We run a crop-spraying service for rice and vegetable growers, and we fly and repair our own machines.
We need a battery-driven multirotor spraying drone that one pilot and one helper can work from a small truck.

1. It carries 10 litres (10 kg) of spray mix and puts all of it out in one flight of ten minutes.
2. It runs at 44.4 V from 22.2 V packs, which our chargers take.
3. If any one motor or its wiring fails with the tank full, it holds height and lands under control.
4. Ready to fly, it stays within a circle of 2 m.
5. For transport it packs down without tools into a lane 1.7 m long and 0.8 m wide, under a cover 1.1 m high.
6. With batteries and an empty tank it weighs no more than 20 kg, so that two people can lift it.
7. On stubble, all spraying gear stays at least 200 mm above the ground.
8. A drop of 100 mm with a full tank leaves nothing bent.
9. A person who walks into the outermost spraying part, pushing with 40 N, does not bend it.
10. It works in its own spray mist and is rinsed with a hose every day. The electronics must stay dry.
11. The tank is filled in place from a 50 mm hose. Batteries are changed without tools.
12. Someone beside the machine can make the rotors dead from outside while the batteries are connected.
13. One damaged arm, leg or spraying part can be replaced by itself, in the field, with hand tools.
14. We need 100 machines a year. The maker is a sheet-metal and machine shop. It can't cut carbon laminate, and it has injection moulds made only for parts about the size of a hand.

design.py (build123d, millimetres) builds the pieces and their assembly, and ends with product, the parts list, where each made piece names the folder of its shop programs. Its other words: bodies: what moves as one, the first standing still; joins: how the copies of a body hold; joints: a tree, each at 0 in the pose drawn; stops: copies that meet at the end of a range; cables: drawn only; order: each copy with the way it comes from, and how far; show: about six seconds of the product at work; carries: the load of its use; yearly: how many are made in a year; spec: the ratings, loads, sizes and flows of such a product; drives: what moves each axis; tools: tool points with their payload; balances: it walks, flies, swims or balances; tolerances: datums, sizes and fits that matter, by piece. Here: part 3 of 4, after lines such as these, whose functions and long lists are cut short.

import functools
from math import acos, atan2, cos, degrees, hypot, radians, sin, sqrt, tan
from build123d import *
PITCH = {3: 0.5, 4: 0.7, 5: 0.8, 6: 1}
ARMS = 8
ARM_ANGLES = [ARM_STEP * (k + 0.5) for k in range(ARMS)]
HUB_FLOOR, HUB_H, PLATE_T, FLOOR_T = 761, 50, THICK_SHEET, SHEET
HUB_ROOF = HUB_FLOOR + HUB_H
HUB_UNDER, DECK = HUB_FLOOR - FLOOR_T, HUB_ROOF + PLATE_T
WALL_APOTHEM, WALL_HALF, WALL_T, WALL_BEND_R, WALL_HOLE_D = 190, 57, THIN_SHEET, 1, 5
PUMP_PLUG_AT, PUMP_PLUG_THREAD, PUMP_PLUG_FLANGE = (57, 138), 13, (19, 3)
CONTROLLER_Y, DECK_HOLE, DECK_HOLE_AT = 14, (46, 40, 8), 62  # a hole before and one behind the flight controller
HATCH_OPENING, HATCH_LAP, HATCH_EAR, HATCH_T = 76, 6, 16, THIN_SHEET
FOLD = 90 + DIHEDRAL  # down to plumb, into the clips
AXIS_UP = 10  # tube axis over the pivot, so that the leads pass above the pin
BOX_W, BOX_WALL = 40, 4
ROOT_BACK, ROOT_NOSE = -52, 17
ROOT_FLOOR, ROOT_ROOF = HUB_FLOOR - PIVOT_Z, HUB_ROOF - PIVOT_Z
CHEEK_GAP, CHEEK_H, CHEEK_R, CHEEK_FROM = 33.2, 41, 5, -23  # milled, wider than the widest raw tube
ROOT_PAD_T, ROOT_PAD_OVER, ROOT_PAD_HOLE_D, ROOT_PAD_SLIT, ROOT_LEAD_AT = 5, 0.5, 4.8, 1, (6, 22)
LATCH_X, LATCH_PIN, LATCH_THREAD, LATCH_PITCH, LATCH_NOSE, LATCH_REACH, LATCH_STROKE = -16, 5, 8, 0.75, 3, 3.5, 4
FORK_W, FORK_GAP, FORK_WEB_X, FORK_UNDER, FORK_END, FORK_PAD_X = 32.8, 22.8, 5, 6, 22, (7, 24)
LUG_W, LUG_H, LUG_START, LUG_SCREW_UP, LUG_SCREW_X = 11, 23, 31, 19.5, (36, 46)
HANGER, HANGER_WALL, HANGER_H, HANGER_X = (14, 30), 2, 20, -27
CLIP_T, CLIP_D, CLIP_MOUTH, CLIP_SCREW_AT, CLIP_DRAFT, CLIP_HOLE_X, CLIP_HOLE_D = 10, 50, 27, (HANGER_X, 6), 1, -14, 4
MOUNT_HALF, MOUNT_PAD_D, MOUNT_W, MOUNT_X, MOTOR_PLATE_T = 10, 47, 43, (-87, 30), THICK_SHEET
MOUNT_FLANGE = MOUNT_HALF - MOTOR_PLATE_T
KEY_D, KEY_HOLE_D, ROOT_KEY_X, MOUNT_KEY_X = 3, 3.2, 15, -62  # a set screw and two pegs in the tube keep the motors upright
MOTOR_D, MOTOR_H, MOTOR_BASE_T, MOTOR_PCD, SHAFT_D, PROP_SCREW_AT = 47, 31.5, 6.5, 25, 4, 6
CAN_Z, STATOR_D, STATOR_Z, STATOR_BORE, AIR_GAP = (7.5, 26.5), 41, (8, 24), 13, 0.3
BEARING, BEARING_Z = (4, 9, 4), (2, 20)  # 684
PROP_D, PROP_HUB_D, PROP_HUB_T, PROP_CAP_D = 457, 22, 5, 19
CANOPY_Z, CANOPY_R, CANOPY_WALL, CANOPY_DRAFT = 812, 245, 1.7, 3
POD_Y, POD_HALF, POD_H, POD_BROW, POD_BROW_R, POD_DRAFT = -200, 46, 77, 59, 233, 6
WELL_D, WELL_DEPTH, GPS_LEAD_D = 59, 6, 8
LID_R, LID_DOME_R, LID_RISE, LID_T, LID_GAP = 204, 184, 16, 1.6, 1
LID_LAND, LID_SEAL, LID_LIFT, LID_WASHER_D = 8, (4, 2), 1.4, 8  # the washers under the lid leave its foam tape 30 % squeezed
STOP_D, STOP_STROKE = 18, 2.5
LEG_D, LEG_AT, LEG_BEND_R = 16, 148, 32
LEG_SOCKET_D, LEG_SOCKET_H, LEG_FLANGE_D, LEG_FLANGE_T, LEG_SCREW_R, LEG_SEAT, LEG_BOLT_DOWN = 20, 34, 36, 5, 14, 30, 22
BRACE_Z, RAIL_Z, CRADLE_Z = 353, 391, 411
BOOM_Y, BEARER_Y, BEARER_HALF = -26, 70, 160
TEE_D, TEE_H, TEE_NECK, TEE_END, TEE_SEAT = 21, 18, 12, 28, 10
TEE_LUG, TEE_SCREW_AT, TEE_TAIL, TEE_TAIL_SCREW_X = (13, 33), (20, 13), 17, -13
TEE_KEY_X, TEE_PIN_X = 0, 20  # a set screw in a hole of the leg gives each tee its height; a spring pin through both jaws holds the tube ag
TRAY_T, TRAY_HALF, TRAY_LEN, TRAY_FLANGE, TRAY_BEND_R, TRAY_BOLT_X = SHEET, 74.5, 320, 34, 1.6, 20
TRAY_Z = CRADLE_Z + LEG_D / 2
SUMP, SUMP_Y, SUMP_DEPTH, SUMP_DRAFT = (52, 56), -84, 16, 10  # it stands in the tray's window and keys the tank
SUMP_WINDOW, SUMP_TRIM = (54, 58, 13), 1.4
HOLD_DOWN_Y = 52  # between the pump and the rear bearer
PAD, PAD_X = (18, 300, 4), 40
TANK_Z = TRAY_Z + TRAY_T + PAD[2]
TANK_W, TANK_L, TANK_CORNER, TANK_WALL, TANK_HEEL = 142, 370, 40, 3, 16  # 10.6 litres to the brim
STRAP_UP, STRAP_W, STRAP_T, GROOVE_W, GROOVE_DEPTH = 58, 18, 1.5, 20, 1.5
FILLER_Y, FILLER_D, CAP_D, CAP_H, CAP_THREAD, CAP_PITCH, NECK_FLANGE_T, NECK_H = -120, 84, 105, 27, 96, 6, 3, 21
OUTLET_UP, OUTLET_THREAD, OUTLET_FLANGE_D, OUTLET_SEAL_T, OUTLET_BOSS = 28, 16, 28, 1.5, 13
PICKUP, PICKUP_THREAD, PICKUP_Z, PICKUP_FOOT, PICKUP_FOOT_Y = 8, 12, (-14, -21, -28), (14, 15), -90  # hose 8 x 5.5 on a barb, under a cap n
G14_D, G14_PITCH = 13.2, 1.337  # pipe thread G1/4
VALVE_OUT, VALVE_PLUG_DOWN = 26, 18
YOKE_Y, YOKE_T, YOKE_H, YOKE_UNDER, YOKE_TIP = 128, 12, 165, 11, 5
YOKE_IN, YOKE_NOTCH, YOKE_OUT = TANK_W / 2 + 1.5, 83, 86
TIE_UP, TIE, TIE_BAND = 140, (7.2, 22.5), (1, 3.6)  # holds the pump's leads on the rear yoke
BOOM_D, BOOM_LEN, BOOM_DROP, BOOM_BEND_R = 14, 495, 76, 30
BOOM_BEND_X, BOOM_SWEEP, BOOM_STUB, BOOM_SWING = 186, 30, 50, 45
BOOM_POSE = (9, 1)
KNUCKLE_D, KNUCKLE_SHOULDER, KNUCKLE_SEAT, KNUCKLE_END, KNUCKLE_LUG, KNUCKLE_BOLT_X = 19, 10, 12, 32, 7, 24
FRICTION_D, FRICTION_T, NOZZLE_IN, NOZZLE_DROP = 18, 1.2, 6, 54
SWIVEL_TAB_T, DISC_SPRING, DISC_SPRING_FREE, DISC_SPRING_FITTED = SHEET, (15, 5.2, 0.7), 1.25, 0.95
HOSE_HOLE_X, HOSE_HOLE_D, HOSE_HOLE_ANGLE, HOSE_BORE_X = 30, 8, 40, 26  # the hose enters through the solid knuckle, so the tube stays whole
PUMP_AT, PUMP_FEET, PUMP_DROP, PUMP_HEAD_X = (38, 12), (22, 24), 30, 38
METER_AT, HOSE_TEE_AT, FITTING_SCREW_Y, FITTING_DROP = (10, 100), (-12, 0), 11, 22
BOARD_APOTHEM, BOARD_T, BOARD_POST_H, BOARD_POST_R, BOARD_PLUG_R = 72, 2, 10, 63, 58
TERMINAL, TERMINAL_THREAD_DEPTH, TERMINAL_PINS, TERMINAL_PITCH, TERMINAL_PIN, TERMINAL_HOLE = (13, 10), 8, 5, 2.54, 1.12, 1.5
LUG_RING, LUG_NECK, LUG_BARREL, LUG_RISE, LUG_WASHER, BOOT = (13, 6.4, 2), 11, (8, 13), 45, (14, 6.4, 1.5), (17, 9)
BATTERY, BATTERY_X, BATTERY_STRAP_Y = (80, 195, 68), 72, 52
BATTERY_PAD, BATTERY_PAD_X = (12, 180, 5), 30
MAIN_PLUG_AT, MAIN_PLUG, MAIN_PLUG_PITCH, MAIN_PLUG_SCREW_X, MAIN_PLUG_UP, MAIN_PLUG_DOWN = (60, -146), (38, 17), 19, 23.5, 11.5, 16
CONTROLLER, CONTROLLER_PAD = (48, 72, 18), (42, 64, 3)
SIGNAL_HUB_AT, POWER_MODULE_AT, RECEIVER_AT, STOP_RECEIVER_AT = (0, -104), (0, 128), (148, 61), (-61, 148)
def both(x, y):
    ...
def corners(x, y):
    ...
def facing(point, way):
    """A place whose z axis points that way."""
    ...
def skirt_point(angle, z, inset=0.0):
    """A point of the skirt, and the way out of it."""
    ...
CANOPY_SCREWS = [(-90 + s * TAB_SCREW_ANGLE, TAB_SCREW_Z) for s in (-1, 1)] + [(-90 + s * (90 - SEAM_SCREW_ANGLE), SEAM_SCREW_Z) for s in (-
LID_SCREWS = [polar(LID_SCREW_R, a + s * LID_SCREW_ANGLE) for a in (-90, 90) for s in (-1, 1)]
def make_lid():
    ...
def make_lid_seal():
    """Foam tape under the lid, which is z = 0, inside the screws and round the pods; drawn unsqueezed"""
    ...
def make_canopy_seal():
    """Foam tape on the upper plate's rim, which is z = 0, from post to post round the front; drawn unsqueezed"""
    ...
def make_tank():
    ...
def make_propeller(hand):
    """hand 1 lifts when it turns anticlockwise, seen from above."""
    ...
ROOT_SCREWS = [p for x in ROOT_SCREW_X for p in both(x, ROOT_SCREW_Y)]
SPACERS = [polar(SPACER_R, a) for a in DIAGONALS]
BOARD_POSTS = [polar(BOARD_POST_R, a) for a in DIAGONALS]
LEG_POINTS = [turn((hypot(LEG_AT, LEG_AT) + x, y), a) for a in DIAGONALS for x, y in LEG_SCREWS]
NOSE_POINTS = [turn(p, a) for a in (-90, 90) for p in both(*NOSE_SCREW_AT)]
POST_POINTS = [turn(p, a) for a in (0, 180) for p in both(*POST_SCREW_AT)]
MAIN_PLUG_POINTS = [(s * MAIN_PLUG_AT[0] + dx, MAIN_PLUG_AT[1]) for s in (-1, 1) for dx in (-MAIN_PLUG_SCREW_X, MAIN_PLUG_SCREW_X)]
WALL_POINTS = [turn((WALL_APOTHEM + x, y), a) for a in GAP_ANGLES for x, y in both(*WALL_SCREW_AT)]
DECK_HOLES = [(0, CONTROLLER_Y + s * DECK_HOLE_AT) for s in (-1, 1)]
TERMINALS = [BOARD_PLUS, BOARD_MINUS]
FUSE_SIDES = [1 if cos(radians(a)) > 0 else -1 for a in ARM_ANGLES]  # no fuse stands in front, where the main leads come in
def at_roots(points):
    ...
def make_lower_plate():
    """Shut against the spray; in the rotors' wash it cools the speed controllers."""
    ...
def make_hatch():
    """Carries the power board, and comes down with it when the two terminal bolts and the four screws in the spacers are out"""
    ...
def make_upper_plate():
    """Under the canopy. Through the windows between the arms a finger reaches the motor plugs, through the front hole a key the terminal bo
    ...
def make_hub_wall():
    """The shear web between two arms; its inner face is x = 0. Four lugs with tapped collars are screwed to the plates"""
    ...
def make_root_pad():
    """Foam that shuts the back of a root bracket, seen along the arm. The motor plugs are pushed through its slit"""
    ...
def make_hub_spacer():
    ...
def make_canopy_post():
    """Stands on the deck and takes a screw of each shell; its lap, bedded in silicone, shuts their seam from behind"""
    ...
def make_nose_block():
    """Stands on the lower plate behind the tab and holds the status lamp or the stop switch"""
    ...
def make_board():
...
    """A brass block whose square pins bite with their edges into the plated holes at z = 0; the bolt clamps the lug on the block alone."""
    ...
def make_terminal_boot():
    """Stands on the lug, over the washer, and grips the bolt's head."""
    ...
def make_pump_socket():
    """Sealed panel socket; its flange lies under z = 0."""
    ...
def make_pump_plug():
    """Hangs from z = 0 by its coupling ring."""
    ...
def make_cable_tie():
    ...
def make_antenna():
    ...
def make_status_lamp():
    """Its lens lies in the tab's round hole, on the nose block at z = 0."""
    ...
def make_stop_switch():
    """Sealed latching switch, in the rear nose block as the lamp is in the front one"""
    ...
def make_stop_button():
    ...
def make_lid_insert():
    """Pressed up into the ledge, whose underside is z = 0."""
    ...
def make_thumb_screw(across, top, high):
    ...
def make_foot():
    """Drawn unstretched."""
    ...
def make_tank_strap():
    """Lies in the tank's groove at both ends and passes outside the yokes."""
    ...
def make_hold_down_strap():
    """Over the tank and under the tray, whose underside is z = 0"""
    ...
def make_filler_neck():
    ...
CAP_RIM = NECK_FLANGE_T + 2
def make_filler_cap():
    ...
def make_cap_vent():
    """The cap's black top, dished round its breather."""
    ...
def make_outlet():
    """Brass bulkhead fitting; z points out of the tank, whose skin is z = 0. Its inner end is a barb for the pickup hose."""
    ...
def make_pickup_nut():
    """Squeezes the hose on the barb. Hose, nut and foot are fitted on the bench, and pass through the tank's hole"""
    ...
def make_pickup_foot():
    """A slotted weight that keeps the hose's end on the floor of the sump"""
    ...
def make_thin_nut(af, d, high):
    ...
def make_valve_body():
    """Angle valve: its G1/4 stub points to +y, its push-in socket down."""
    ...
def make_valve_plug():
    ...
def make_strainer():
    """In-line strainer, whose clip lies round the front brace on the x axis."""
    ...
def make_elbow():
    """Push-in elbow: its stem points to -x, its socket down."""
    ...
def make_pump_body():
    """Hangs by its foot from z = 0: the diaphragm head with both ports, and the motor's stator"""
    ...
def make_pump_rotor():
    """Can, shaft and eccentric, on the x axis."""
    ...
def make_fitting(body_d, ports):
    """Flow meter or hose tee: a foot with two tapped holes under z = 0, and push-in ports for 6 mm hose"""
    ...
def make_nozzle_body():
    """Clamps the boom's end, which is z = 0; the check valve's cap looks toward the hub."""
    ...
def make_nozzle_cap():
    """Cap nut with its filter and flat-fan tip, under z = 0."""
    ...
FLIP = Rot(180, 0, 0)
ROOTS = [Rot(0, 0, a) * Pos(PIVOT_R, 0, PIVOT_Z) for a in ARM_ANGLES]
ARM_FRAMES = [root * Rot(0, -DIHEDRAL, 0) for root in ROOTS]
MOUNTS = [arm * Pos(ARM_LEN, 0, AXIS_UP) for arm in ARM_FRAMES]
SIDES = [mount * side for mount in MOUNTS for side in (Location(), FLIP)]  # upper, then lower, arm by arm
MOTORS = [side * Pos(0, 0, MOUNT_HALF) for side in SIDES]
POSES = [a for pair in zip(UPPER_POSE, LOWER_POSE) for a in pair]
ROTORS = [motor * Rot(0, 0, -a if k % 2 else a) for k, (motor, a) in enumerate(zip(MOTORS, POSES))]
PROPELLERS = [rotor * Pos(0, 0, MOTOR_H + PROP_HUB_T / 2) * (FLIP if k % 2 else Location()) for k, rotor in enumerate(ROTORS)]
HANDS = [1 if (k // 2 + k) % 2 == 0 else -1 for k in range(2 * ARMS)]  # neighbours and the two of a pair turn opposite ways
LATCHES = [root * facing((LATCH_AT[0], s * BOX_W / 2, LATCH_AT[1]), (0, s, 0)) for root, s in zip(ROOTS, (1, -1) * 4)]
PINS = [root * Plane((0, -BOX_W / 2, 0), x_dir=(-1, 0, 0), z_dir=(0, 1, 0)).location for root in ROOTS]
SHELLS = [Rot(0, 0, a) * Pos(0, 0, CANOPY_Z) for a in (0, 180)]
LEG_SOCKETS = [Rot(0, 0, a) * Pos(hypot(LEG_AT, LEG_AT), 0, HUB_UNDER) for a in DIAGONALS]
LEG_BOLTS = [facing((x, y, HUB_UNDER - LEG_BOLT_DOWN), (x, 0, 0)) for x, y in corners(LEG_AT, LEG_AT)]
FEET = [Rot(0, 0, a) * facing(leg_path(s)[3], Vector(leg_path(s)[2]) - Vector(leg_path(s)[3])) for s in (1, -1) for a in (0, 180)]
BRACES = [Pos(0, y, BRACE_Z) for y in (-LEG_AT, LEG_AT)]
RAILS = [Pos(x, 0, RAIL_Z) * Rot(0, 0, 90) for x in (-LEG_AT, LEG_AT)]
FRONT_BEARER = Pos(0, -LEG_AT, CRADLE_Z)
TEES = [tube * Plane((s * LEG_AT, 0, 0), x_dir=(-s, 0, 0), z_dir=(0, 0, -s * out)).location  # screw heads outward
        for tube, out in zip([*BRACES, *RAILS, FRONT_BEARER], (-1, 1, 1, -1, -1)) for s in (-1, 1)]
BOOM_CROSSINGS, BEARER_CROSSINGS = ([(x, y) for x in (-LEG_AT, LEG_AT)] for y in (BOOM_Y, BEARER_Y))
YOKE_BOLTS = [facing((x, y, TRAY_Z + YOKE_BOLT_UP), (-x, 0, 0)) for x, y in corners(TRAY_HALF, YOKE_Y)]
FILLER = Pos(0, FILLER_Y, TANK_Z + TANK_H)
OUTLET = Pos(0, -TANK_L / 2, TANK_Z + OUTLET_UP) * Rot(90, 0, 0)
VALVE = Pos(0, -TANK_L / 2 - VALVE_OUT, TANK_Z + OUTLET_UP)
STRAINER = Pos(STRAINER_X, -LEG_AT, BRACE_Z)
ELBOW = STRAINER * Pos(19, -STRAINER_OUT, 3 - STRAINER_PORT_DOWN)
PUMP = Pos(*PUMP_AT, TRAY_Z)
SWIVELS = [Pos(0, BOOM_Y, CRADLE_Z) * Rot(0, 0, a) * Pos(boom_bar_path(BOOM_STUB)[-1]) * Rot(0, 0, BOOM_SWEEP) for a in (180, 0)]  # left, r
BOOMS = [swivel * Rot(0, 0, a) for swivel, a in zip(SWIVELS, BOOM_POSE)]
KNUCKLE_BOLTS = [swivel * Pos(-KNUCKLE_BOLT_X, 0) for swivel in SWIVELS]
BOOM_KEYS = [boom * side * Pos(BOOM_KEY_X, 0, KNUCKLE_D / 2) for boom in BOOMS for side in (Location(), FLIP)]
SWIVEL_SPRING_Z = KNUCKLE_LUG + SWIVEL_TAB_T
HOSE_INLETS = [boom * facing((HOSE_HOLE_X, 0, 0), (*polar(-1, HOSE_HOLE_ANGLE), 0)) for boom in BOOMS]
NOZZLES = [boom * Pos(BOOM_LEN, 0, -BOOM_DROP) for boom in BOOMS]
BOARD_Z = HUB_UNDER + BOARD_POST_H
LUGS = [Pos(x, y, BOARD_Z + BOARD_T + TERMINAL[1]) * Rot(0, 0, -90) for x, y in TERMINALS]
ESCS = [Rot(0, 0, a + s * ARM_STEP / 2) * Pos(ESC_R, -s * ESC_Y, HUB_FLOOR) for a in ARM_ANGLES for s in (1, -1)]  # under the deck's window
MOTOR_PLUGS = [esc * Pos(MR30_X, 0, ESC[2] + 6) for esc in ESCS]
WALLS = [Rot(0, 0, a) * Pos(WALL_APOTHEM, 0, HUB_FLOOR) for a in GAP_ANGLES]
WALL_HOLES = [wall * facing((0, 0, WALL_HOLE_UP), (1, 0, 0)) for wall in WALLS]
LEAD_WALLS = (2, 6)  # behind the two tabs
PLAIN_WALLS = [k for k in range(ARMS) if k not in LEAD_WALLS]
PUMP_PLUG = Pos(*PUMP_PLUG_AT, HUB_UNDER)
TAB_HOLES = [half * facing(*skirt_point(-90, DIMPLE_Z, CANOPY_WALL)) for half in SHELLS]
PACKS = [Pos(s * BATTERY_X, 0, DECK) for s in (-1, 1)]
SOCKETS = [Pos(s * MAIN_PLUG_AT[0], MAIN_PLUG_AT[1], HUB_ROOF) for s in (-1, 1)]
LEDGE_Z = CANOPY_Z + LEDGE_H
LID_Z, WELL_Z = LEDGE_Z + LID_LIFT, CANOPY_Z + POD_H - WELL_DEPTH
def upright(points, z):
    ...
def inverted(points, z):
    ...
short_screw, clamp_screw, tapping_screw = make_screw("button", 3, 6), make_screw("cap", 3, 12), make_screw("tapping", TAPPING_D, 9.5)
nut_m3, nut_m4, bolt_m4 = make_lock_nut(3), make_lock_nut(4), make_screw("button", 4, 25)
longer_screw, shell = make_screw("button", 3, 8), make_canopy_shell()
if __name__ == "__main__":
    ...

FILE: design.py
    def copies(piece, places):
        return [place * piece for place in places]

    assembly = Compound(children=[
        Pos(0, 0, HUB_UNDER) * make_lower_plate(),  # Lower plate-1
        Pos(0, 0, HUB_ROOF) * make_upper_plate(),  # Upper plate-1
        *copies(make_hub_wall(), WALLS),  # Hub wall
        *copies(short_screw, inverted(WALL_POINTS, HUB_UNDER) + upright(WALL_POINTS, DECK)),  # Wall screw with thread lock
        *copies(make_grommet(WALL_HOLE_D, WALL_T, 1), [WALL_HOLES[k] for k in LEAD_WALLS]),  # Wall grommet
        *copies(make_grommet(WALL_HOLE_D, WALL_T), [WALL_HOLES[k] for k in PLAIN_WALLS]),  # Wall plug
        *copies(make_grommet(DECK_HOLE, PLATE_T, 1.2), upright(DECK_HOLES, HUB_ROOF)),  # Deck grommet
        *copies(make_hub_spacer(), upright(SPACERS, HUB_FLOOR)),  # Hub spacer
        *copies(short_screw, inverted(at_roots(ROOT_SCREWS), HUB_UNDER)),  # Lower plate screw with thread lock
        *copies(short_screw, upright(at_roots(ROOT_SCREWS) + SPACERS, DECK)),  # Upper plate screw with thread lock
        PUMP_PLUG * make_pump_socket(),  # Pump socket-1
        PUMP_PLUG * Pos(0, 0, FLOOR_T) * make_thin_nut(17, PUMP_PLUG_THREAD, 3),  # Pump socket nut-1
        PUMP_PLUG * Pos(0, 0, -PUMP_PLUG_FLANGE[1] - 1) * make_pump_plug(),  # Pump plug-1
        Pos(0, 0, HUB_UNDER - HATCH_T) * make_hatch(),  # Hatch-1
        *copies(longer_screw, inverted(SPACERS, HUB_UNDER - HATCH_T)),  # Hatch screw with thread lock
        *copies(make_root_bracket(), ROOTS),  # Root bracket
        *copies(make_root_pad(), [root * Plane.YZ.offset(ROOT_BACK - ROOT_PAD_T).location for root in ROOTS]),  # Root pad
        *copies(make_pivot_pin(), PINS),  # Pivot pin
        *copies(make_e_clip(), [pin * Pos(0, 0, PIN_GROOVE_Z + 0.05) for pin in PINS]),  # Pivot clip
        *copies(make_plunger_body(), LATCHES),  # Latch body
        *copies(make_plunger_pin(), LATCHES),  # Latch pin
        *copies(make_clip_hanger(), [root * Pos(HANGER_X, 0, CLIP_Z + CLIP_T) for root in ROOTS]),  # Clip hanger
        *copies(make_arm_clip(), [root * Pos(0, 0, CLIP_Z) for root in ROOTS]),  # Arm clip
        *copies(longer_screw, inverted(at_roots(both(*CLIP_SCREW_AT)), HUB_UNDER - HANGER_WALL)),  # Hanger screw with thread lock
        *copies(make_arm_socket(), ARM_FRAMES),  # Arm socket
        *copies(clamp_screw, [arm * facing((x, LUG_W / 2, AXIS_UP + LUG_SCREW_UP), (0, 1, 0)) for arm in ARM_FRAMES for x in LUG_SCREW_X]),  # Socket screw with thread lock
        *copies(make_set_screw(5), [arm * facing((ROOT_KEY_X, FORK_W / 2 - 0.2, AXIS_UP), (0, 1, 0)) for arm in ARM_FRAMES]),  # Key screw with thread lock
        *copies(make_arm_tube(), [arm * Pos(TUBE_MIDDLE, 0, AXIS_UP) for arm in ARM_FRAMES]),  # Arm tube
        *copies(make_mount_half(), SIDES),  # Mount half
        *copies(make_motor_plate(), [side * Pos(0, 0, MOUNT_FLANGE) for side in SIDES]),  # Motor plate
        *copies(make_screw("cap", 3, 25), [mount * p for mount in MOUNTS for p in upright(MOUNT_BOLTS, MOUNT_HALF)]),  # Mount bolt
        *copies(nut_m3, [mount * p for mount in MOUNTS for p in inverted(MOUNT_BOLTS, -MOUNT_HALF)]),  # Mount nut
        *copies(short_screw, [side * p for side in SIDES for p in inverted(MOTOR_SCREWS, MOUNT_FLANGE)]),  # Motor screw with thread lock
        *copies(make_motor_base(), MOTORS),  # Motor base
        *copies(make_motor_stator(), MOTORS),  # Motor stator
        *copies(make_ring(BEARING[1], BEARING[0], BEARING[2]), [motor * Pos(0, 0, z) for motor in MOTORS for z in BEARING_Z]),  # Motor bearing
        *copies(make_motor_can(), ROTORS),  # Motor rotor
        *copies(make_motor_bell(), ROTORS),  # Motor bell
        *copies(make_propeller(1), [p for p, hand in zip(PROPELLERS, HANDS) if hand > 0]),  # Propeller CCW
        *copies(make_propeller(-1), [p for p, hand in zip(PROPELLERS, HANDS) if hand < 0]),  # Propeller CW
        *copies(make_propeller_cap(), [rotor * Pos(0, 0, MOTOR_H + PROP_HUB_T) for rotor in ROTORS]),  # Prop cap
        *copies(clamp_screw, [rotor * Pos(s * PROP_SCREW_AT, 0, MOTOR_H + PROP_HUB_T + PLATE_T) for rotor in ROTORS for s in (-1, 1)]),  # Prop screw with thread lock
        SHELLS[0] * shell,  # Front shell-1
        SHELLS[1] * shell,  # Rear shell-1
        Pos(0, 0, LID_Z) * make_lid(),  # Lid-1
        Pos(0, 0, LID_Z) * make_lid_seal(),  # Lid seal-1
        *copies(make_canopy_seal(), [Pos(0, 0, DECK) * Rot(0, 0, a) for a in (0, 180)]),  # Canopy seal
        *copies(make_ring(LID_WASHER_D, 3.94, LID_LIFT), upright(LID_SCREWS, LEDGE_Z)),  # Lid washer
        *copies(make_lid_insert(), upright(LID_SCREWS, LEDGE_Z - CANOPY_WALL)),  # Lid insert
        *copies(make_thumb_screw(11, 5, 12), upright(LID_SCREWS[:2], LID_Z + LID_T)),  # Lid knob
        *copies(make_thumb_screw(12, 11, 3), upright(LID_SCREWS[2:], LID_Z + LID_T)),  # Lid thumb screw
        *copies(make_canopy_post(), SHELLS),  # Canopy post
        *copies(make_nose_block(), [half * Rot(0, 0, -90) for half in SHELLS]),  # Nose block
        TAB_HOLES[0] * make_status_lamp(),  # Status lamp-1
        TAB_HOLES[1] * make_stop_switch(),  # Stop switch-1
        TAB_HOLES[1] * make_stop_button(),  # Stop button-1
        *copies(tapping_screw, inverted(NOSE_POINTS, HUB_UNDER) + inverted(POST_POINTS, HUB_ROOF)),  # Block screw
        *copies(tapping_screw, [half * facing(*skirt_point(*at)) for half in SHELLS for at in CANOPY_SCREWS]),  # Canopy screw
        Pos(0, -POD_Y, WELL_Z) * make_antenna(),  # GNSS antenna-1
        Pos(0, -POD_Y, WELL_Z - CANOPY_WALL) * make_grommet(GPS_LEAD_D, CANOPY_WALL, 2.75),  # Antenna grommet-1
        Pos(0, POD_Y, WELL_Z - CANOPY_WALL) * make_grommet(GPS_LEAD_D, CANOPY_WALL),  # Blind plug-1
        Pos(0, 0, BOARD_Z) * make_board(),  # Power board-1
        *copies(make_ring(6, 3, BOARD_POST_H), upright(BOARD_POSTS, HUB_UNDER)),  # Board post
        *copies(short_screw, inverted(BOARD_POSTS, HUB_UNDER - HATCH_T) + upright(BOARD_POSTS, BOARD_Z + BOARD_T)),  # Board screw
        *copies(make_terminal(), upright(TERMINALS, BOARD_Z + BOARD_T)),  # Power terminal
        *copies(make_ring_lug(), LUGS),  # Ring lug
        *copies(make_ring(*LUG_WASHER), [lug * Pos(0, 0, LUG_RING[2]) for lug in LUGS]),  # Terminal washer
        *copies(make_screw("cap", 6, 10), [lug * Pos(0, 0, LUG_RING[2] + LUG_WASHER[2]) for lug in LUGS]),  # Terminal bolt
        *copies(make_terminal_boot(), [lug * Pos(0, 0, LUG_RING[2]) for lug in LUGS]),  # Terminal boot
        *copies(make_arm_plug(), [Rot(0, 0, a) * Pos(BOARD_PLUG_R, 0, BOARD_Z + BOARD_T) * Rot(0, 0, 90 - 90 * s) for a, s in zip(ARM_ANGLES, FUSE_SIDES)]),  # Arm plug
        *copies(make_speed_controller(), ESCS),  # Speed controller
        *copies(make_motor_plug(), MOTOR_PLUGS),  # Motor plug
        Pos(0, CONTROLLER_Y, DECK) * make_pad(CONTROLLER_PAD),  # Damping pad-1
        Pos(0, CONTROLLER_Y, DECK + CONTROLLER_PAD[2]) * make_box(CONTROLLER, 3, (-1, 1)),  # Flight controller-1
        Pos(*SIGNAL_HUB_AT, DECK) * make_box((54, 44, 14), 2, (-1, 1)),  # Signal hub-1
        Pos(*POWER_MODULE_AT, DECK) * make_box((36, 48, 14), 2, (-1,)),  # Power module-1
        Pos(*RECEIVER_AT, DECK) * make_box((28, 44, 13), 2, (1,)),  # Radio receiver-1
        Pos(*STOP_RECEIVER_AT, DECK) * Rot(0, 0, -90) * make_box((28, 44, 13), 2, (1,)),  # Stop receiver-1
        *copies(make_pad(BATTERY_PAD), [pack * Pos(s * BATTERY_PAD_X, 0) for pack in PACKS for s in (-1, 1)]),  # Battery pad
        *copies(make_battery(), [pack * Pos(0, 0, BATTERY_PAD[2]) for pack in PACKS]),  # Battery
        *copies(make_battery_strap(), [pack * p for pack in PACKS for p in upright(both(0, BATTERY_STRAP_Y), -PLATE_T)]),  # Battery strap
        *copies(make_battery_socket(), SOCKETS),  # Battery socket
        *copies(short_screw, upright(MAIN_PLUG_POINTS, DECK)),  # Battery socket screw with thread lock
        *copies(make_battery_plug(), [socket * Pos(0, 0, MAIN_PLUG_UP) for socket in SOCKETS]),  # Battery plug
        *copies(make_leg_socket(), LEG_SOCKETS),  # Leg socket
        *copies(short_screw, upright(LEG_POINTS, HUB_FLOOR)),  # Leg socket screw with thread lock
        *copies(make_leg(1), [Rot(0, 0, a) for a in (0, 180)]),  # Right-hand leg
        *copies(make_leg(-1), [Rot(0, 0, a) for a in (0, 180)]),  # Left-hand leg
        *copies(make_screw("button", 4, 30), [bolt * Pos(0, 0, LEG_SOCKET_D / 2) for bolt in LEG_BOLTS]),  # Leg bolt
        *copies(nut_m4, [bolt * FLIP * Pos(0, 0, LEG_SOCKET_D / 2) for bolt in LEG_BOLTS]),  # Leg nut
        *copies(make_foot(), FEET),  # Foot
        *copies(make_tee_clamp(), TEES),  # Tee clamp
        *copies(clamp_screw, [tee * facing((x, TEE_LUG[0] / 2, z), (0, 1, 0)) for tee in TEES for x, z in TEE_SCREWS]),  # Tee screw with thread lock
        *copies(make_set_screw(4), [tee * facing((TEE_KEY_X, TEE_D / 2, 0), (0, 1, 0)) for tee in TEES]),  # Tee key screw with thread lock
        *copies(make_tee_pin(), [tee * facing((TEE_PIN_X, 0, 0), (0, 1, 0)) for tee in TEES]),  # Tee pin
        *copies(make_brace(), BRACES),  # Brace
        *copies(make_rail(), RAILS),  # Rail
        FRONT_BEARER * make_front_bearer(),  # Front bearer-1
        Pos(0, BEARER_Y, CRADLE_Z) * make_rear_bearer(),  # Rear bearer-1
        *copies(make_tube_plug(), [facing((s * BEARER_HALF, BEARER_Y, CRADLE_Z), (s, 0, 0)) for s in (-1, 1)]),  # Tube plug
        *copies(make_saddle(BOOM_D, (-U_BOLT_R, U_BOLT_R)), upright(BOOM_CROSSINGS, RAIL_Z)),  # Boom saddle
        *copies(make_saddle(LEG_D), upright(BEARER_CROSSINGS, RAIL_Z)),  # Bearer saddle
        *copies(make_u_bolt(), upright(BOOM_CROSSINGS, CRADLE_Z)),  # U-bolt
        *copies(make_screw("cap", 4, 45), upright(BEARER_CROSSINGS, CRADLE_Z + LEG_D / 2)),  # Saddle bolt
        *copies(nut_m4, inverted([(x, y) for x in (-LEG_AT, LEG_AT) for y in RAIL_HOLES], RAIL_Z - LEG_D / 2)),  # Saddle nut
        Pos(0, 0, TRAY_Z) * make_tray(),  # Tray-1
        Pos(0, SUMP_Y, TRAY_Z) * make_grommet(SUMP_WINDOW, TRAY_T, SUMP_TRIM),  # Sump trim-1
        *copies(bolt_m4, upright(TRAY_BOLTS, TRAY_Z + TRAY_T)),  # Tray bolt
        *copies(nut_m4, inverted(TRAY_BOLTS, CRADLE_Z - LEG_D / 2)),  # Tray nut

        *copies(make_tank_yoke(), upright(both(0, YOKE_Y), TRAY_Z)),  # Tank yoke
        *copies(tapping_screw, upright(YOKE_SCREWS, TRAY_Z + TRAY_T)),  # Yoke screw
        *copies(make_screw("button", 3, 20), YOKE_BOLTS),  # Yoke bolt
        *copies(nut_m3, [bolt * FLIP * Pos(0, 0, YOKE_OUT - TRAY_HALF) for bolt in YOKE_BOLTS]),  # Yoke nut
        Pos(YOKE_IN + TIE[0] / 2, YOKE_Y + (TIE[1] - YOKE_T) / 2, TRAY_Z + TIE_UP) * make_cable_tie(),  # Cable tie-1
        *copies(make_pad(PAD), [Pos(s * PAD_X, 0, TRAY_Z + TRAY_T) for s in (-1, 1)]),  # Tank pad
        Pos(0, 0, TANK_Z) * make_tank(),  # Tank-1
        Pos(0, 0, TANK_Z + STRAP_UP) * make_tank_strap(),  # Tank strap-1
        Pos(0, HOLD_DOWN_Y, TRAY_Z) * make_hold_down_strap(),  # Hold-down strap-1
        FILLER * make_filler_neck(),  # Filler neck-1
        FILLER * make_filler_cap(),  # Filler cap-1
        FILLER * make_cap_vent(),  # Cap vent-1
        OUTLET * make_outlet(),  # Tank outlet-1
        OUTLET * make_ring(23, OUTLET_THREAD, OUTLET_SEAL_T),  # Outlet seal-1
        OUTLET * Pos(0, 0, -TANK_WALL) * FLIP * make_thin_nut(20, OUTLET_THREAD, 5),  # Outlet nut-1
        OUTLET * make_pickup_nut(),  # Pickup nut-1
        Pos(0, PICKUP_FOOT_Y, TANK_Z + TANK_WALL - SUMP_DEPTH) * make_pickup_foot(),  # Pickup foot-1
        VALVE * make_valve_body(),  # Valve body-1
        VALVE * Pos(0, 0, -VALVE_PLUG_DOWN) * make_valve_plug(),  # Valve plug-1
        STRAINER * make_strainer(),  # Strainer-1
        ELBOW * make_elbow(),  # Hose elbow-1
        PUMP * make_pump_body(),  # Pump body-1
        PUMP * Pos(0, 0, -PUMP_DROP) * make_pump_rotor(),  # Pump rotor-1
        Pos(*METER_AT, TRAY_Z) * make_fitting(32, (0, 180)),  # Flow meter-1
        Pos(*HOSE_TEE_AT, TRAY_Z) * make_fitting(14, (90, 180, 270)),  # Hose tee-1
        *copies(short_screw, upright(PUMP_SCREWS + FITTING_SCREWS, TRAY_Z + TRAY_T)),  # Pump screw with thread lock
        Pos(0, BOOM_Y, CRADLE_Z) * make_boom_bar(),  # Boom bar-1
        *copies(make_knuckle(), [swivel * Rot(0, 180, 0) for swivel in SWIVELS]),  # Knuckle
        *copies(make_screw("cap", 3, 25), [bolt * Pos(0, 0, KNUCKLE_D / 2) for bolt in KNUCKLE_BOLTS]),  # Knuckle bolt
        *copies(nut_m3, [bolt * FLIP * Pos(0, 0, KNUCKLE_D / 2) for bolt in KNUCKLE_BOLTS]),  # Knuckle nut
        *copies(make_screw("cap", 5, 25), [swivel * FLIP * Pos(0, 0, KNUCKLE_LUG) for swivel in SWIVELS]),  # Swivel bolt
        *copies(make_ring(FRICTION_D, 5.3, FRICTION_T), [swivel * Pos(0, 0, -FRICTION_T / 2) for swivel in SWIVELS]),  # Friction washer
        *copies(make_swivel_tab(), [swivel * Pos(0, 0, KNUCKLE_LUG) for swivel in SWIVELS]),  # Swivel tab
        *copies(make_disc_spring(), [swivel * Pos(0, 0, SWIVEL_SPRING_Z) for swivel in SWIVELS]),  # Disc spring
        *copies(make_wing_nut(), [swivel * Pos(0, 0, SWIVEL_SPRING_Z + DISC_SPRING_FITTED) for swivel in SWIVELS]),  # Wing nut
        *copies(make_boom_knuckle(), BOOMS),  # Boom knuckle
        *copies(make_screw("button", 3, 4), BOOM_KEYS),  # Boom screw with thread lock
        *copies(make_boom(), BOOMS),  # Boom
        *copies(make_ring(HOSE_HOLE_D + 0.24, 6.2, 13), [inlet * Pos(0, 0, 8) for inlet in HOSE_INLETS]),  # Hose sleeve
        *copies(make_nozzle_body(), NOZZLES),  # Nozzle body
        *copies(make_nozzle_cap(), [nozzle * Pos(-NOZZLE_IN, 0, -NOZZLE_DROP) for nozzle in NOZZLES]),  # Nozzle cap
    ])


# ---------------------------------------------------------------- product

def made(folder, material, finish, **more):
    return {"folder": folder, "material": material, "finish": finish, **more}


def bought(name, finish, material, grams, *threads, **more):
    return {"bought": name, "finish": finish, "material": material, "grams": grams, **({"threads": list(threads)} if threads else {}), **more}


def standard(name, finish="stainless steel"):
    """All screws and nuts are stainless, also the black ones: they stand in the spray."""
    return {"bought": name, "finish": finish, **({"material": "stainless steel 304"} if finish == DARK else {})}


def thread(d, start, end, male=False, pitch=None):
    return {"male": male, "d": d, "pitch": pitch or PITCH[d], "from": list(start), "to": list(end)}


def holes_m3(points, z0, z1):
    return [thread(3, (x, y, z0), (x, y, z1)) for x, y in points]


def named(piece, *numbers):
    return [f"{piece}-{n}" for n in numbers]


def share(piece, k, each=1):
    """The copies of a piece that belong to arm, motor or clamp k, counted from 0."""
    return named(piece, *range(k * each + 1, (k + 1) * each + 1))


def every(piece, count):
    return share(piece, 0, count)


def point(place, x=0.0, y=0.0, z=0.0):
    return [round(v, 3) for v in (place * Pos(x, y, z)).position]


def way(place, x, y, z):
    return [round(v, 6) for v in ((place * Pos(x, y, z)).position - place.position).normalized()]


ALU, BLACK, PLASTIC, DARK = "aluminium 6061-T6", "black anodised", "black plastic", "blackened steel"
MOTOR = "brushless outrunner motor 4116, 170 rpm/V, 44.4 V 720 W, sensorless, coated windings, sealed stainless bearings"
PLUNGER = "stainless spring index plunger M8 x 0.75, hardened pin 5, fitted with thread lock"
PUMP_UNIT = "diaphragm pump with brushless motor 48 V 40 W, PWM driver that stops without pulses, and 3.5 bar bypass, 2 L/min at 3 bar"
STOP_UNIT = "sealed latching mushroom switch, lit, 5 V 0.1 W"
PUMP_PLUG_UNIT = "sealed round connector 13, seven poles, keyed, 5 A"
VALVE_UNIT = "angle plug valve G1/4 with 10 mm push-in socket"
CAP_UNIT = "vented tank cap 105 with gasket"
NOZZLE_UNIT = "spray nozzle with boom clamp, diaphragm check valve and flat-fan tip 110-015"
SHORT, CLAMPING, TAPPING = standard("ISO7380 M3x6"), standard("ISO4762 M3x12"), standard("TAPPING 2.9x9.5")
FLOOR_SCREW, DECK_SCREW, HATCH_SCREW, HANGER_SCREW, SOCKET_SCREW, KEY_SCREW, MOTOR_SCREW, PROP_SCREW, LEG_SCREW, TEE_SCREW, PUMP_SCREW, PANEL_SCREW = (
    f"{place} screw with thread lock"
    for place in ("Lower plate", "Upper plate", "Hatch", "Hanger", "Socket", "Key", "Motor", "Prop", "Leg socket", "Tee", "Pump", "Battery socket"))
WALL_SCREW, TEE_KEY, BOOM_SCREW = (f"{place} screw with thread lock" for place in ("Wall", "Tee key", "Boom"))
CHROMOLY = "alloy steel 42CrMo4"

pieces = {
    "Lower plate": made("lower_plate", ALU, BLACK),
    "Upper plate": made("upper_plate", ALU, BLACK),
    "Hatch": made("hatch", ALU, BLACK),
    "Hub wall": made("hub_wall", "aluminium 5052-H32", BLACK),
    "Root pad": made("root_pad", "foam", "black rubber"),
    "Hub spacer": made("hub_spacer", ALU, BLACK),
    "Root bracket": made("root_bracket", ALU, BLACK),
    "Pivot pin": made("pivot_pin", "stainless steel 303", "stainless steel"),
    "Clip hanger": made("clip_hanger", "aluminium 6063-T6", BLACK),
    "Arm clip": made("arm_clip", "TPU", "#e4e6e8 plastic"),
    "Arm socket": made("arm_socket", ALU, "#2e2a28 anodised"),
    "Arm tube": made("arm_tube", ALU, "#161a4e anodised"),
    "Mount half": made("mount_half", "PA6-GF30", PLASTIC),
    "Motor plate": made("motor_plate", ALU, BLACK),
    "Prop cap": made("prop_cap", ALU, "aluminium"),
    "Front shell": made("canopy_shell", "ASA", "#ee2412 plastic"),
    "Rear shell": made("canopy_shell", "ASA", "#f4f6f8 plastic"),
    "Lid": made("lid", "ASA", "#f4f6f8 plastic"),
    "Canopy post": made("canopy_post", "PA12", PLASTIC),
    "Nose block": made("nose_block", "PA12", PLASTIC),
    "Power board": made("power_board", "FR4", "green"),
    "Damping pad": made("damping_pad", "foam", "grey plastic"),
    "Battery pad": made("battery_pad", "foam", "black rubber"),
    "Leg socket": made("leg_socket", ALU, BLACK),
    "Right-hand leg": made("right_leg", CHROMOLY, "black paint"),
    "Left-hand leg": made("left_leg", CHROMOLY, "black paint"),
    "Tee clamp": made("tee_clamp", ALU, BLACK),
    "Brace": made("brace", ALU, BLACK),
    "Rail": made("rail", ALU, BLACK),
    "Front bearer": made("front_bearer", ALU, BLACK),
    "Rear bearer": made("rear_bearer", "aluminium 7075-T6", BLACK),
    "Boom saddle": made("boom_saddle", "PA12", PLASTIC),
    "Bearer saddle": made("bearer_saddle", "PA12", PLASTIC),
    "Tray": made("tray", "aluminium 5052-H32", BLACK),
    "U-bolt": made("u_bolt", "stainless steel 304", "stainless steel"),
    "Tank yoke": made("tank_yoke", "acetal (POM)", PLASTIC),
    "Tank pad": made("tank_pad", "foam", "black rubber"),
    "Tank": made("tank", "HDPE", "#dfe2e2 plastic"),
    "Boom bar": made("boom_bar", ALU, BLACK),
    "Knuckle": made("knuckle", "aluminium 7075-T6", BLACK),
    "Boom knuckle": made("boom_knuckle", "aluminium 7075-T6", BLACK),
    "Swivel tab": made("swivel_tab", "stainless steel 304", "stainless steel"),
    "Boom": made("boom", ALU, BLACK),
    "Motor base": bought(MOTOR, "aluminium", "aluminium", 18, *holes_m3(MOTOR_SCREWS, 0, MOTOR_BASE_T)),
    "Motor stator": bought(MOTOR, "copper", "copper", 89),
    "Motor bearing": bought(MOTOR, "steel", "steel", 1),
    "Motor rotor": bought(MOTOR, "black paint", "steel", 45),
    "Motor bell": bought(MOTOR, "aluminium", "aluminium", 14, *holes_m3([(-PROP_SCREW_AT, 0), (PROP_SCREW_AT, 0)], MOTOR_H, STATOR_Z[1] + 0.4)),
    "Propeller CCW": bought("carbon propeller 18 x 5.5 CCW", "#2c2c30 plastic", "carbon fibre", 30),
    "Propeller CW": bought("carbon propeller 18 x 5.5 CW", "#2c2c30 plastic", "carbon fibre", 30),
    "Latch body": bought(PLUNGER, DARK, "steel", 5, thread(LATCH_THREAD, (0, 0, 0), (0, 0, -LATCH_NOSE), True, LATCH_PITCH)),
    "Latch pin": bought(PLUNGER, PLASTIC, "steel", 6),
    "Lid insert": bought("knurled press-in insert M4, flanged", "brass", "brass", 2, thread(4, (0, 0, CANOPY_WALL), (0, 0, -4))),
    "Lid knob": bought("thumb screw M4 x 10, cone knob", PLASTIC, "PA6", 2, thread(4, (0, 0, 0), (0, 0, -10), True)),
    "Lid thumb screw": bought("nylon thumb screw M4 x 10, flat knurled head", "#f4f6f8 plastic", "PA6", 1, thread(4, (0, 0, 0), (0, 0, -10), True)),
    "Lid washer": bought("nylon retaining washer for M4, 8 x 1.4", "white plastic", "PA6", 0.1),
    "Lid seal": bought("self-adhesive closed-cell EPDM foam tape 4 x 2", "black rubber", "foam", 2),
    "Canopy seal": bought("self-adhesive closed-cell EPDM foam tape 6 x 3", "black rubber", "foam", 2.5),
    "Stop switch": bought(STOP_UNIT, PLASTIC, "PC", 3),
    "Stop button": bought(STOP_UNIT, "#c01810 plastic", "PC", 2),
    "Status lamp": bought("panel LED lamp 5 V 0.1 W, red lens", "#a01410 plastic", "PC", 2),
    "GNSS antenna": bought("GNSS receiver with compass, 5 V 0.5 W", "#26262c plastic", "ASA", 35),
    "Board post": bought("nylon spacer M3 x 10, tapped through", PLASTIC, "PA6", 0.3, thread(3, (0, 0, 0), (0, 0, BOARD_POST_H))),
    "Arm plug": bought("XT60 connector pair, 60 A", "yellow plastic", "PA6", 7),
    "Speed controller": bought("potted brushless speed controller 12S 25 A with MR30 socket", PLASTIC, "aluminium", 35),
    "Motor plug": bought("MR30 plug, three poles, 15 A, 30 A peak", "yellow plastic", "PA6", 1.5),
    "Flight controller": bought("flight controller with gyroscopes, accelerometers and barometer, 5 V 3 W", "dark grey paint", "aluminium", 85),
    "Signal hub": bought("CAN to PWM signal hub, 18 outputs with a wired enable, 5 V 1 W", PLASTIC, "ABS", 35),
    "Power module": bought("power module 12S to 2 x 5.3 V 3 A, with voltage sensing", PLASTIC, "aluminium", 40),
    "Radio receiver": bought("radio receiver 2.4 GHz, 5 V 0.5 W, with failsafe", PLASTIC, "ABS", 16),
    "Stop receiver": bought("radio stop receiver, 5 V 0.5 W, latching contact that opens only on command, with guarded hand transmitter", PLASTIC, "ABS", 16),
    "Battery": bought("lithium polymer battery 6S 22.2 V 16 Ah 15C (30C burst), with balancer, thermistor, and protection that cuts off the discharge only on a short circuit outlasting an arm's fuse", "#3a3f48 plastic", "battery", 1900),
    "Battery strap": bought("hook-and-loop strap 18 x 350", "black fabric", "fabric", 6),
    "Battery socket": bought("QS10 panel socket, 180 A, 300 A peak", PLASTIC, "PA6", 30, *holes_m3([(-MAIN_PLUG_SCREW_X, 0), (MAIN_PLUG_SCREW_X, 0)], 0, -5)),
    "Battery plug": bought("QS10-S anti-spark plug, 180 A, 300 A peak", PLASTIC, "PA6", 28),
    "Pump socket": bought(PUMP_PLUG_UNIT + ", panel socket with its seal", PLASTIC, "PA6", 5, thread(PUMP_PLUG_THREAD, (0, 0, 0), (0, 0, 10), True, 1),
                          thread(PUMP_PLUG_THREAD, (0, 0, -PUMP_PLUG_FLANGE[1]), (0, 0, -12), True, 1)),
    "Pump socket nut": bought("panel nut M13 x 1", PLASTIC, "PA6", 1, thread(PUMP_PLUG_THREAD, (0, 0, 0), (0, 0, 3), False, 1)),
    "Pump plug": bought(PUMP_PLUG_UNIT + ", plug", PLASTIC, "PA6", 8, thread(PUMP_PLUG_THREAD, (0, 0, 0), (0, 0, -8), False, 1)),
    "Cable tie": bought("cable tie 3.6 x 140", PLASTIC, "PA6", 0.5),
    "Wall plug": bought("rubber blind grommet for a 5 mm hole", "black rubber", "rubber EPDM", 0.1),
    "Antenna grommet": bought("rubber grommet for an 8 mm hole and a 2.5 mm lead", "black rubber", "rubber EPDM", 0.3),
    "Sump trim": bought("rubber edge trim for 1.2 mm sheet, 200 long", "black rubber", "rubber EPDM", 2),
    "Wall grommet": bought("rubber grommet for a 5 mm hole", "black rubber", "rubber EPDM", 0.1),
    "Deck grommet": bought("rubber edge grommet for a 46 x 40 opening", "black rubber", "rubber EPDM", 1),
    "Blind plug": bought("silicone blind grommet for an 8 mm hole", "#ee2412 plastic", "silicone", 0.3),
    "Power terminal": bought("press-fit power terminal M6, 25 pins, 250 A lasting", "tin", "brass", 13, thread(6, (0, 0, TERMINAL[1]), (0, 0, TERMINAL[1] - TERMINAL_THREAD_DEPTH))),
    "Ring lug": bought("crimp ring lug 16 mm2 for M6, 45 degrees", "tin", "copper", 6),
    "Terminal washer": bought("conical spring washer DIN 6796 6, 2 high, drawn pressed flat", "stainless steel", "stainless spring steel 301", 1.4),
    "Terminal boot": bought("silicone cap for an M6 terminal", "black rubber", "silicone", 1.5),
    "Friction washer": bought("phenolic washer 5.3 x 18 x 1.2", "#4a3424 plastic", "phenolic laminate", 0.4),
    "Disc spring": bought("stainless disc spring 15 x 5.2 x 0.7, 1.25 free, 550 N at 0.95", "stainless steel", "stainless spring steel 301", 0.9, flexible=True),
    "Wing nut": bought("self-locking wing nut M5 with nylon insert and wire wings", "stainless steel", "stainless steel 304", 4, thread(5, (0, 0, 0), (0, 0, 6.5))),
    "Hose sleeve": bought("rubber sleeve 6 x 8 x 13", "black rubber", "rubber EPDM", 0.4),
    "Tee pin": bought("stainless slotted spring pin ISO 8752 3 x 20", "stainless steel", "stainless spring steel 301", 0.7),
    "Tube plug": bought("ribbed tube plug 16", PLASTIC, "LDPE", 1),
    "Foot": bought("rubber tube foot 16", "black rubber", "rubber EPDM", 4),
    "Tank strap": bought("hook-and-loop strap 18 x 1100", "black fabric", "fabric", 20),
    "Hold-down strap": bought("hook-and-loop strap 18 x 900", "black fabric", "fabric", 16),
    "Filler neck": bought("spin-weld filler neck 96", "#dfe2e2 plastic", "HDPE", 28, thread(CAP_THREAD, (0, 0, CAP_RIM), (0, 0, NECK_H), True, CAP_PITCH)),
    "Filler cap": bought(CAP_UNIT, "#221c6a plastic", "PP", 40, thread(CAP_THREAD, (0, 0, CAP_RIM), (0, 0, NECK_H), False, CAP_PITCH)),
    "Cap vent": bought(CAP_UNIT, PLASTIC, "PP", 15),
    "Tank outlet": bought("bulkhead fitting M16 x 1.5, G1/4 outside the tank, push-on barb for 8 mm hose inside", "brass", "brass", 45,
                          thread(OUTLET_THREAD, (0, 0, 0), (0, 0, PICKUP_Z[0]), True, 1.5), thread(PICKUP_THREAD, (0, 0, PICKUP_Z[0]), (0, 0, PICKUP_Z[1]), True, 1),
                          thread(G14_D, (0, 0, OUTLET_BOSS), (0, 0, OUTLET_BOSS - 10), False, G14_PITCH)),
    "Pickup nut": bought("knurled cap nut M12 x 1 for 8 mm hose", "brass", "brass", 9, thread(PICKUP_THREAD, (0, 0, PICKUP_Z[0] - 1), (0, 0, PICKUP_Z[1] - 1), False, 1)),
    "Pickup foot": bought("pickup weight with push-in socket for 8 mm hose", "brass", "brass", 13),
    "Outlet seal": bought("flat seal 16 x 23 x 2, FKM", "black rubber", "rubber FKM", 1),
    "Outlet nut": bought("bulkhead nut M16 x 1.5", "brass", "brass", 6, thread(OUTLET_THREAD, (0, 0, 0), (0, 0, 5), False, 1.5)),
    "Valve body": bought(VALVE_UNIT, "#3c46b4 plastic", "PP", 14, thread(G14_D, (0, VALVE_OUT - OUTLET_BOSS, 0), (0, VALVE_OUT - OUTLET_BOSS + 8, 0), True, G14_PITCH)),
    "Valve plug": bought(VALVE_UNIT, "#3c46b4 plastic", "PP", 3),
    "Strainer": bought("in-line strainer 80 mesh with 16 mm pipe clip", PLASTIC, "PP", 22),
    "Hose elbow": bought("push-in stem elbow 8 to 10", "#3c3ca8 plastic", "PP", 6),
    "Pump body": bought(PUMP_UNIT, PLASTIC, "PA6-GF30", 250, *holes_m3(corners(*PUMP_FEET), 0, -5)),
    "Pump rotor": bought(PUMP_UNIT, "black paint", "steel", 60),
    "Flow meter": bought("turbine flow meter 0.2 to 3 L/min, 5 V", PLASTIC, "PP", 25, *holes_m3(both(0, FITTING_SCREW_Y), 0, -5)),
    "Hose tee": bought("push-in tee 6 with foot", PLASTIC, "PP", 10, *holes_m3(both(0, FITTING_SCREW_Y), 0, -5)),
    "Nozzle body": bought(NOZZLE_UNIT, PLASTIC, "PP", 26),
    "Nozzle cap": bought(NOZZLE_UNIT, PLASTIC, "PP", 8),
    **dict.fromkeys([FLOOR_SCREW, DECK_SCREW, WALL_SCREW, MOTOR_SCREW, "Board screw", PANEL_SCREW, LEG_SCREW, PUMP_SCREW], SHORT),
    **dict.fromkeys([SOCKET_SCREW, PROP_SCREW, TEE_SCREW], CLAMPING),
    **dict.fromkeys(["Block screw", "Canopy screw", "Yoke screw"], TAPPING),
    **dict.fromkeys([HATCH_SCREW, HANGER_SCREW], standard("ISO7380 M3x8")),
    **dict.fromkeys(["Mount nut", "Knuckle nut", "Yoke nut"], standard("ISO10511 M3", DARK)),
    **dict.fromkeys(["Leg nut", "Saddle nut", "Tray nut"], standard("ISO10511 M4", DARK)),
    KEY_SCREW: standard("ISO4026 M3x5"),
    TEE_KEY: standard("ISO4026 M3x4"),
    BOOM_SCREW: standard("ISO7380 M3x4"),
    "Leg bolt": standard("ISO7380 M4x30", DARK),
    "Tray bolt": standard("ISO7380 M4x25", DARK),
    "Yoke bolt": standard("ISO7380 M3x20", DARK),
    "Terminal bolt": standard("ISO4762 M6x10"),
    "Pivot clip": standard("DIN6799 6"),
    "Mount bolt": standard("ISO4762 M3x25", DARK),
    "Saddle bolt": standard("ISO4762 M4x45", DARK),
    "Knuckle bolt": standard("ISO4762 M3x25"),
    "Swivel bolt": standard("ISO4762 M5x25"),
}

ROTOR_NAMES = [f"{level} rotor {k + 1}" for k in range(ARMS) for level in ("upper", "lower")]
PROPELLER_NAMES = [f"Propeller {'CCW' if hand > 0 else 'CW'}-{HANDS[:m + 1].count(hand)}" for m, hand in enumerate(HANDS)]
BOOM_NAMES = ["left boom", "right boom"]
# Speed controllers, latches, stop switch, pump and valve are bought whole; their springs, seals and circuits are not drawn
bodies, joints, stops, joins, drives = {"frame": ["Lower plate-1"]}, [], [], [], []


def motor_parts(m):
    return share("Motor base", m) + share("Motor stator", m) + share("Motor bearing", m, 2) + share("Motor rotor", m) + share("Motor bell", m)


def stowed(m):
    """The least turn that lays a propeller along its arm for folding."""
    return (90 - POSES[m]) % 180 - 90


for k in range(ARMS):
    n, root = k + 1, ROOTS[k]
    counts = {"Arm socket": 1, SOCKET_SCREW: 2, KEY_SCREW: 1, "Arm tube": 1, "Mount half": 2, "Motor plate": 2, "Mount bolt": 6, "Mount nut": 6,
              MOTOR_SCREW: 8, "Motor base": 2, "Motor stator": 2, "Motor bearing": 4}
    bodies[f"arm {n}"] = [copy for piece, each in counts.items() for copy in share(piece, k, each)]
    bodies[f"latch {n}"] = [f"Latch pin-{n}"]
    first = {f"latch {n}": LATCH_STROKE, **{ROTOR_NAMES[m]: stowed(m) for m in (2 * k, 2 * k + 1)}}
    first.update({0: {"right boom": -BOOM_SWEEP - BOOM_POSE[1]}, 4: {"left boom": -BOOM_SWEEP - BOOM_POSE[0]}}.get(k, {}))
    joints.append({"name": f"latch {n}", "type": "slide", "on": "frame", "moves": f"latch {n}", "at": point(LATCHES[k]), "axis": way(LATCHES[k], 0, 0, 1),
                   "range": [0, LATCH_STROKE], "holds_by": [f"Latch pin-{n}", f"Latch body-{n}"]})
    joints.append({"name": f"fold {n}", "type": "hinge", "on": "frame", "moves": f"arm {n}", "at": point(root), "axis": way(root, 0, 1, 0),
                   "range": [0, FOLD], "after": first, "holds_by": [f"Latch pin-{n}", f"Arm socket-{n}"]})  # folded, the clip holds it
    stops += [{"joint": f"fold {n}", "at": end, "between": [f"Arm socket-{n}", f"Root bracket-{n}"]} for end in (0, FOLD)]
    joins += [[f"Arm clip-{n}", f"Clip hanger-{n}", "snap"], [f"Arm tube-{n}", f"Arm socket-{n}", "clamp"], *[[f"Arm tube-{n}", half, "clamp"] for half in share("Mount half", k, 2)]]
    joins.append([f"Root pad-{n}", f"Root bracket-{n}", "glue"])
    for m in (2 * k, 2 * k + 1):
        name = ROTOR_NAMES[m]
        bodies[name] = [*share("Motor rotor", m), *share("Motor bell", m), PROPELLER_NAMES[m], *share("Prop cap", m), *share(PROP_SCREW, m, 2)]
        joints.append({"name": name, "type": "hinge", "on": f"arm {n}", "moves": name, "at": point(MOTORS[m]), "axis": way(MOUNTS[k], 0, 0, 1)})
        drives.append({"joint": name, "by": [f"Motor stator-{m + 1}", f"Motor rotor-{m + 1}"], "rated": 0.6, "peak": 0.92, "speed": 5800 * 6})

for k, name in enumerate(BOOM_NAMES):
    ends = [-BOOM_SWING - BOOM_POSE[k], BOOM_SWING - BOOM_POSE[k]]
    bodies[name] = [f"{piece}-{k + 1}" for piece in ("Boom knuckle", "Boom", "Hose sleeve", "Nozzle body", "Nozzle cap")] + share(BOOM_SCREW, k, 2)
    joints.append({"name": name, "type": "hinge", "on": "frame", "moves": name, "at": point(SWIVELS[k]), "axis": [0, 0, 1], "range": ends,
                   "holds_by": [f"Friction washer-{k + 1}", f"Boom knuckle-{k + 1}"]})
    stops += [{"joint": name, "at": end, "between": [f"Boom knuckle-{k + 1}", f"Knuckle-{k + 1}"]} for end in ends]
    joins += [[f"Nozzle body-{k + 1}", f"Boom-{k + 1}", "clamp"], [f"Hose sleeve-{k + 1}", f"Boom knuckle-{k + 1}", "press"]]

bodies.update({"pump": ["Pump rotor-1"], "valve": ["Valve plug-1"], "cap": ["Filler cap-1", "Cap vent-1"], "stop": ["Stop button-1"]})
joints += [
    {"name": "stop", "type": "slide", "on": "frame", "moves": "stop", "at": point(TAB_HOLES[1]), "axis": way(TAB_HOLES[1], 0, 0, -1), "range": [0, STOP_STROKE],
     "holds_by": ["Stop button-1", "Stop switch-1"]},
    {"name": "pump", "type": "hinge", "on": "frame", "moves": "pump", "at": point(PUMP, z=-PUMP_DROP), "axis": [1, 0, 0]},
    {"name": "valve", "type": "hinge", "on": "frame", "moves": "valve", "at": point(VALVE, z=-VALVE_PLUG_DOWN), "axis": [1, 0, 0], "holds_by": ["Valve plug-1", "Valve body-1"]},
    {"name": "cap", "type": "screw", "on": "frame", "moves": "cap", "at": point(FILLER), "axis": [0, 0, 1], "pitch": CAP_PITCH, "range": [0, 1080], "comes_out": True},
]
drives.append({"joint": "pump", "by": ["Pump body-1", "Pump rotor-1"], "rated": 0.1, "peak": 0.2, "speed": 3000 * 6})

FRAME_TUBES = ["Brace-1", "Brace-2", "Rail-1", "Rail-2", "Front bearer-1"]
FRONT_LEFT, FRONT_RIGHT, REAR_LEFT, REAR_RIGHT = "Left-hand leg-1", "Right-hand leg-1", "Right-hand leg-2", "Left-hand leg-2"
TEE_LEGS = [FRONT_LEFT, FRONT_RIGHT, REAR_LEFT, REAR_RIGHT, FRONT_LEFT, REAR_LEFT, FRONT_RIGHT, REAR_RIGHT, FRONT_LEFT, FRONT_RIGHT]
FOOT_LEGS = [FRONT_RIGHT, REAR_LEFT, FRONT_LEFT, REAR_RIGHT]
joins += [[tube, f"Tee clamp-{t + 1}", "clamp"] for t, leg in enumerate(TEE_LEGS) for tube in (leg, FRAME_TUBES[t // 2])]
joins += [[f"Tee pin-{t + 1}", f"Tee clamp-{t + 1}", "press"] for t in range(len(TEES))]
joins += [[f"Foot-{k + 1}", leg, "press"] for k, leg in enumerate(FOOT_LEGS)]
joins += [[copy, "Lower plate-1", "glue"] for copy in every("Speed controller", 2 * ARMS)]  # thermal tape
joins += [[copy, "Power board-1", "solder"] for copy in every("Arm plug", ARMS)]  # only the socket half is soldered, the plug pulls off
joins += [[copy, "Upper plate-1", "glue"] for copy in ["Damping pad-1", "Signal hub-1", "Power module-1", "Radio receiver-1", "Stop receiver-1", *every("Canopy seal", 2), *every("Battery pad", 4)]]  # foam tape
# The straps close with hook and loop and are not knotted
joins += [[f"Battery strap-{k + 1}", other, "tie"] for k in range(4) for other in (f"Battery-{k // 2 + 1}", "Upper plate-1")]
joins += [["Tank strap-1", copy, "tie"] for copy in ["Tank-1", *every("Tank yoke", 2)]] + [["Hold-down strap-1", copy, "tie"] for copy in ("Tank-1", "Tray-1")]
joins += [["Cable tie-1", "Tank yoke-2", "tie"], ["Pickup foot-1", "Tank-1", "rests"], ["Lid seal-1", "Lid-1", "glue"], ["Status lamp-1", "Nose block-1", "glue"], ["Stop switch-1", "Nose block-2", "glue"]]
LID_KNOBS = every("Lid knob", 2) + every("Lid thumb screw", 2)  # captive in the lid, which is lifted by them
joins += [[f"Lid washer-{k + 1}", knob, "press"] for k, knob in enumerate(LID_KNOBS)]
joins += [join for n in (1, 2) for join in ([f"Power terminal-{n}", "Power board-1", "press"], [f"Terminal boot-{n}", f"Terminal bolt-{n}", "press"])]
joins += [[f"Lid insert-{k + 1}", "Front shell-1" if k < 2 else "Rear shell-1", "press"] for k in range(4)]
# Battery plugs, motor plugs and the hose elbow are pushed in by hand and hold by their own contacts and collet
joins += [[f"Motor plug-{m + 1}", f"Speed controller-{m + 1}", "press"] for m in range(2 * ARMS)]
joins += [join for n in (1, 2) for join in ([f"Battery plug-{n}", f"Battery socket-{n}", "press"], [f"Tank pad-{n}", "Tray-1", "glue"])]
# Controller and antenna sit on foam tape
joins += [["Flight controller-1", "Damping pad-1", "glue"], ["GNSS antenna-1", "Rear shell-1", "glue"], ["Filler neck-1", "Tank-1", "weld"],
          ["Strainer-1", "Brace-1", "clamp"], ["Hose elbow-1", "Strainer-1", "press"]]
joins += [[copy, "Rear bearer-1", "press"] for copy in every("Tube plug", 2)]
# Grommets are buttoned in and hold by their lips
joins += [[f"{piece}-{n + 1}", f"Hub wall-{k + 1}", "press"] for piece, walls in (("Wall grommet", LEAD_WALLS), ("Wall plug", PLAIN_WALLS)) for n, k in enumerate(walls)]
joins += [[copy, other, "press"] for copy, other in [("Blind plug-1", "Front shell-1"), ("Antenna grommet-1", "Rear shell-1"), ("Sump trim-1", "Tray-1"),
                                                     ("Deck grommet-1", "Upper plate-1"), ("Deck grommet-2", "Upper plate-1")]]

# Pivot and latch are placed from the faces that meet under thrust, so that the latch pin goes in with the arm at its stop; the fork has 0.2 to 0.6 of side play
tolerances = {
    "Root bracket": {"general": "ISO 2768-mK", "datums": [[ROOT_NOSE - 4, 0, ROOT_ROOF - BOX_WALL], [0, BOX_W / 2 - 2, 0]],
                     "features": [{"at": [0, BOX_W / 2 - 2, 0], "size": "H7", "position": 0.06}, {"at": [LATCH_AT[0], BOX_W / 2 - 2, LATCH_AT[1]], "position": 0.1},
                                  *({"at": [-8, s * CHEEK_GAP / 2, 10], "place": 0.05} for s in (-1, 1))]},
    "Arm socket": {"general": "ISO 2768-mK", "datums": [[PAD_MIDDLE, FORK_GAP / 2, pad_height(PAD_MIDDLE)], [0, FORK_W / 2 - 2, 0]],
                   "features": [{"at": [0, FORK_W / 2 - 2, 0], "size": "H7", "position": 0.06}, {"at": [LATCH_X, FORK_W / 2 - 2, 0], "position": 0.1},
                                *({"at": [0, s * FORK_W / 2, AXIS_UP], "place": 0.05} for s in (-1, 1))]},
}

# Order of assembly
UP, DOWN = [0, 0, 1], [0, 0, -1]


def put(copies, source=None, travel=40):
    step = {"put": [copies] if isinstance(copies, str) else copies}
    return {**step, "from": source, "travel": travel} if source else step


def group(name, steps, source, travel):
    return [{"group": name, "steps": steps}, put("@" + name, source, travel)]


def arm_steps(k):
    n, arm, root = k + 1, ARM_FRAMES[k], ROOTS[k]
    steps = [put(f"Arm socket-{n}"), put(f"Arm tube-{n}", way(arm, 1, 0, 0), 60), put(share(KEY_SCREW, k) + share(SOCKET_SCREW, k, 2), way(arm, 0, 1, 0), 20)]
    for m in (2 * k, 2 * k + 1):
        out, back = way(SIDES[m], 0, 0, 1), way(SIDES[m], 0, 0, -1)
        steps += [put(share("Mount half", m), out, 30), *group(f"drive {m + 1}", [put(share("Motor plate", m)), put(motor_parts(m), out, 20), put(share(MOTOR_SCREW, m, 4), back, 15)], out, 30)]
    steps += [put(share("Mount bolt", k, 6), way(arm, 0, 0, 1), 70), put(share("Mount nut", k, 6), way(arm, 0, 0, -1), 40)]
    return [*group(f"arm {n}", steps, way(root, 1, 0, 0), 60), put(f"Pivot pin-{n}", way(root, 0, -1, 0), 46), put(f"Pivot clip-{n}", way(root, 1, 0, 0), 25),
            put([f"Latch body-{n}", f"Latch pin-{n}"], way(LATCHES[k], 0, 0, 1), 15), put(share("Motor plug", k, 2), UP, 15)]


def frame_bar(k, *first):
    """A frame tube with a tee on each end, slid down over the legs."""
    tees = [put(f"Tee clamp-{t + 1}", way(TEES[t], -1, 0, 0), 30) for t in (2 * k, 2 * k + 1)]
    return group(f"frame bar {k + 1}", [put(FRAME_TUBES[k]), *first, *tees], UP, 450)


def boom_steps(k):
    n, out = k + 1, way(BOOMS[k], 1, 0, 0)
    boom = [put(f"Boom knuckle-{n}"), put(f"Boom-{n}", out, 30), put(share(BOOM_SCREW, 2 * k), UP, 15), put(share(BOOM_SCREW, 2 * k + 1), DOWN, 15),
            put(f"Hose sleeve-{n}", way(HOSE_INLETS[k], 0, 0, 1), 30), put([f"Nozzle body-{n}", f"Nozzle cap-{n}"], DOWN, 25)]
    return [put(f"Knuckle-{n}", way(SWIVELS[k], 1, 0, 0), 30), put(f"Knuckle bolt-{n}", UP, 30), put(f"Knuckle nut-{n}", DOWN, 15), put(f"Swivel bolt-{n}", DOWN, 30),
            put(f"Friction washer-{n}", UP, 25), *group(BOOM_NAMES[k], boom, UP, 30), *[put(f"{piece}-{n}", UP, 20) for piece in ("Swivel tab", "Disc spring", "Wing nut")]]


board = [put("Power board-1"), put(every("Power terminal", 2), UP, 20), put(every("Arm plug", ARMS), UP)]
hatch = [put("Hatch-1"), put(every("Board post", 4), UP), put(share("Board screw", 0, 4), DOWN, 15), *group("board", board, UP, 30), put(share("Board screw", 1, 4), UP)]
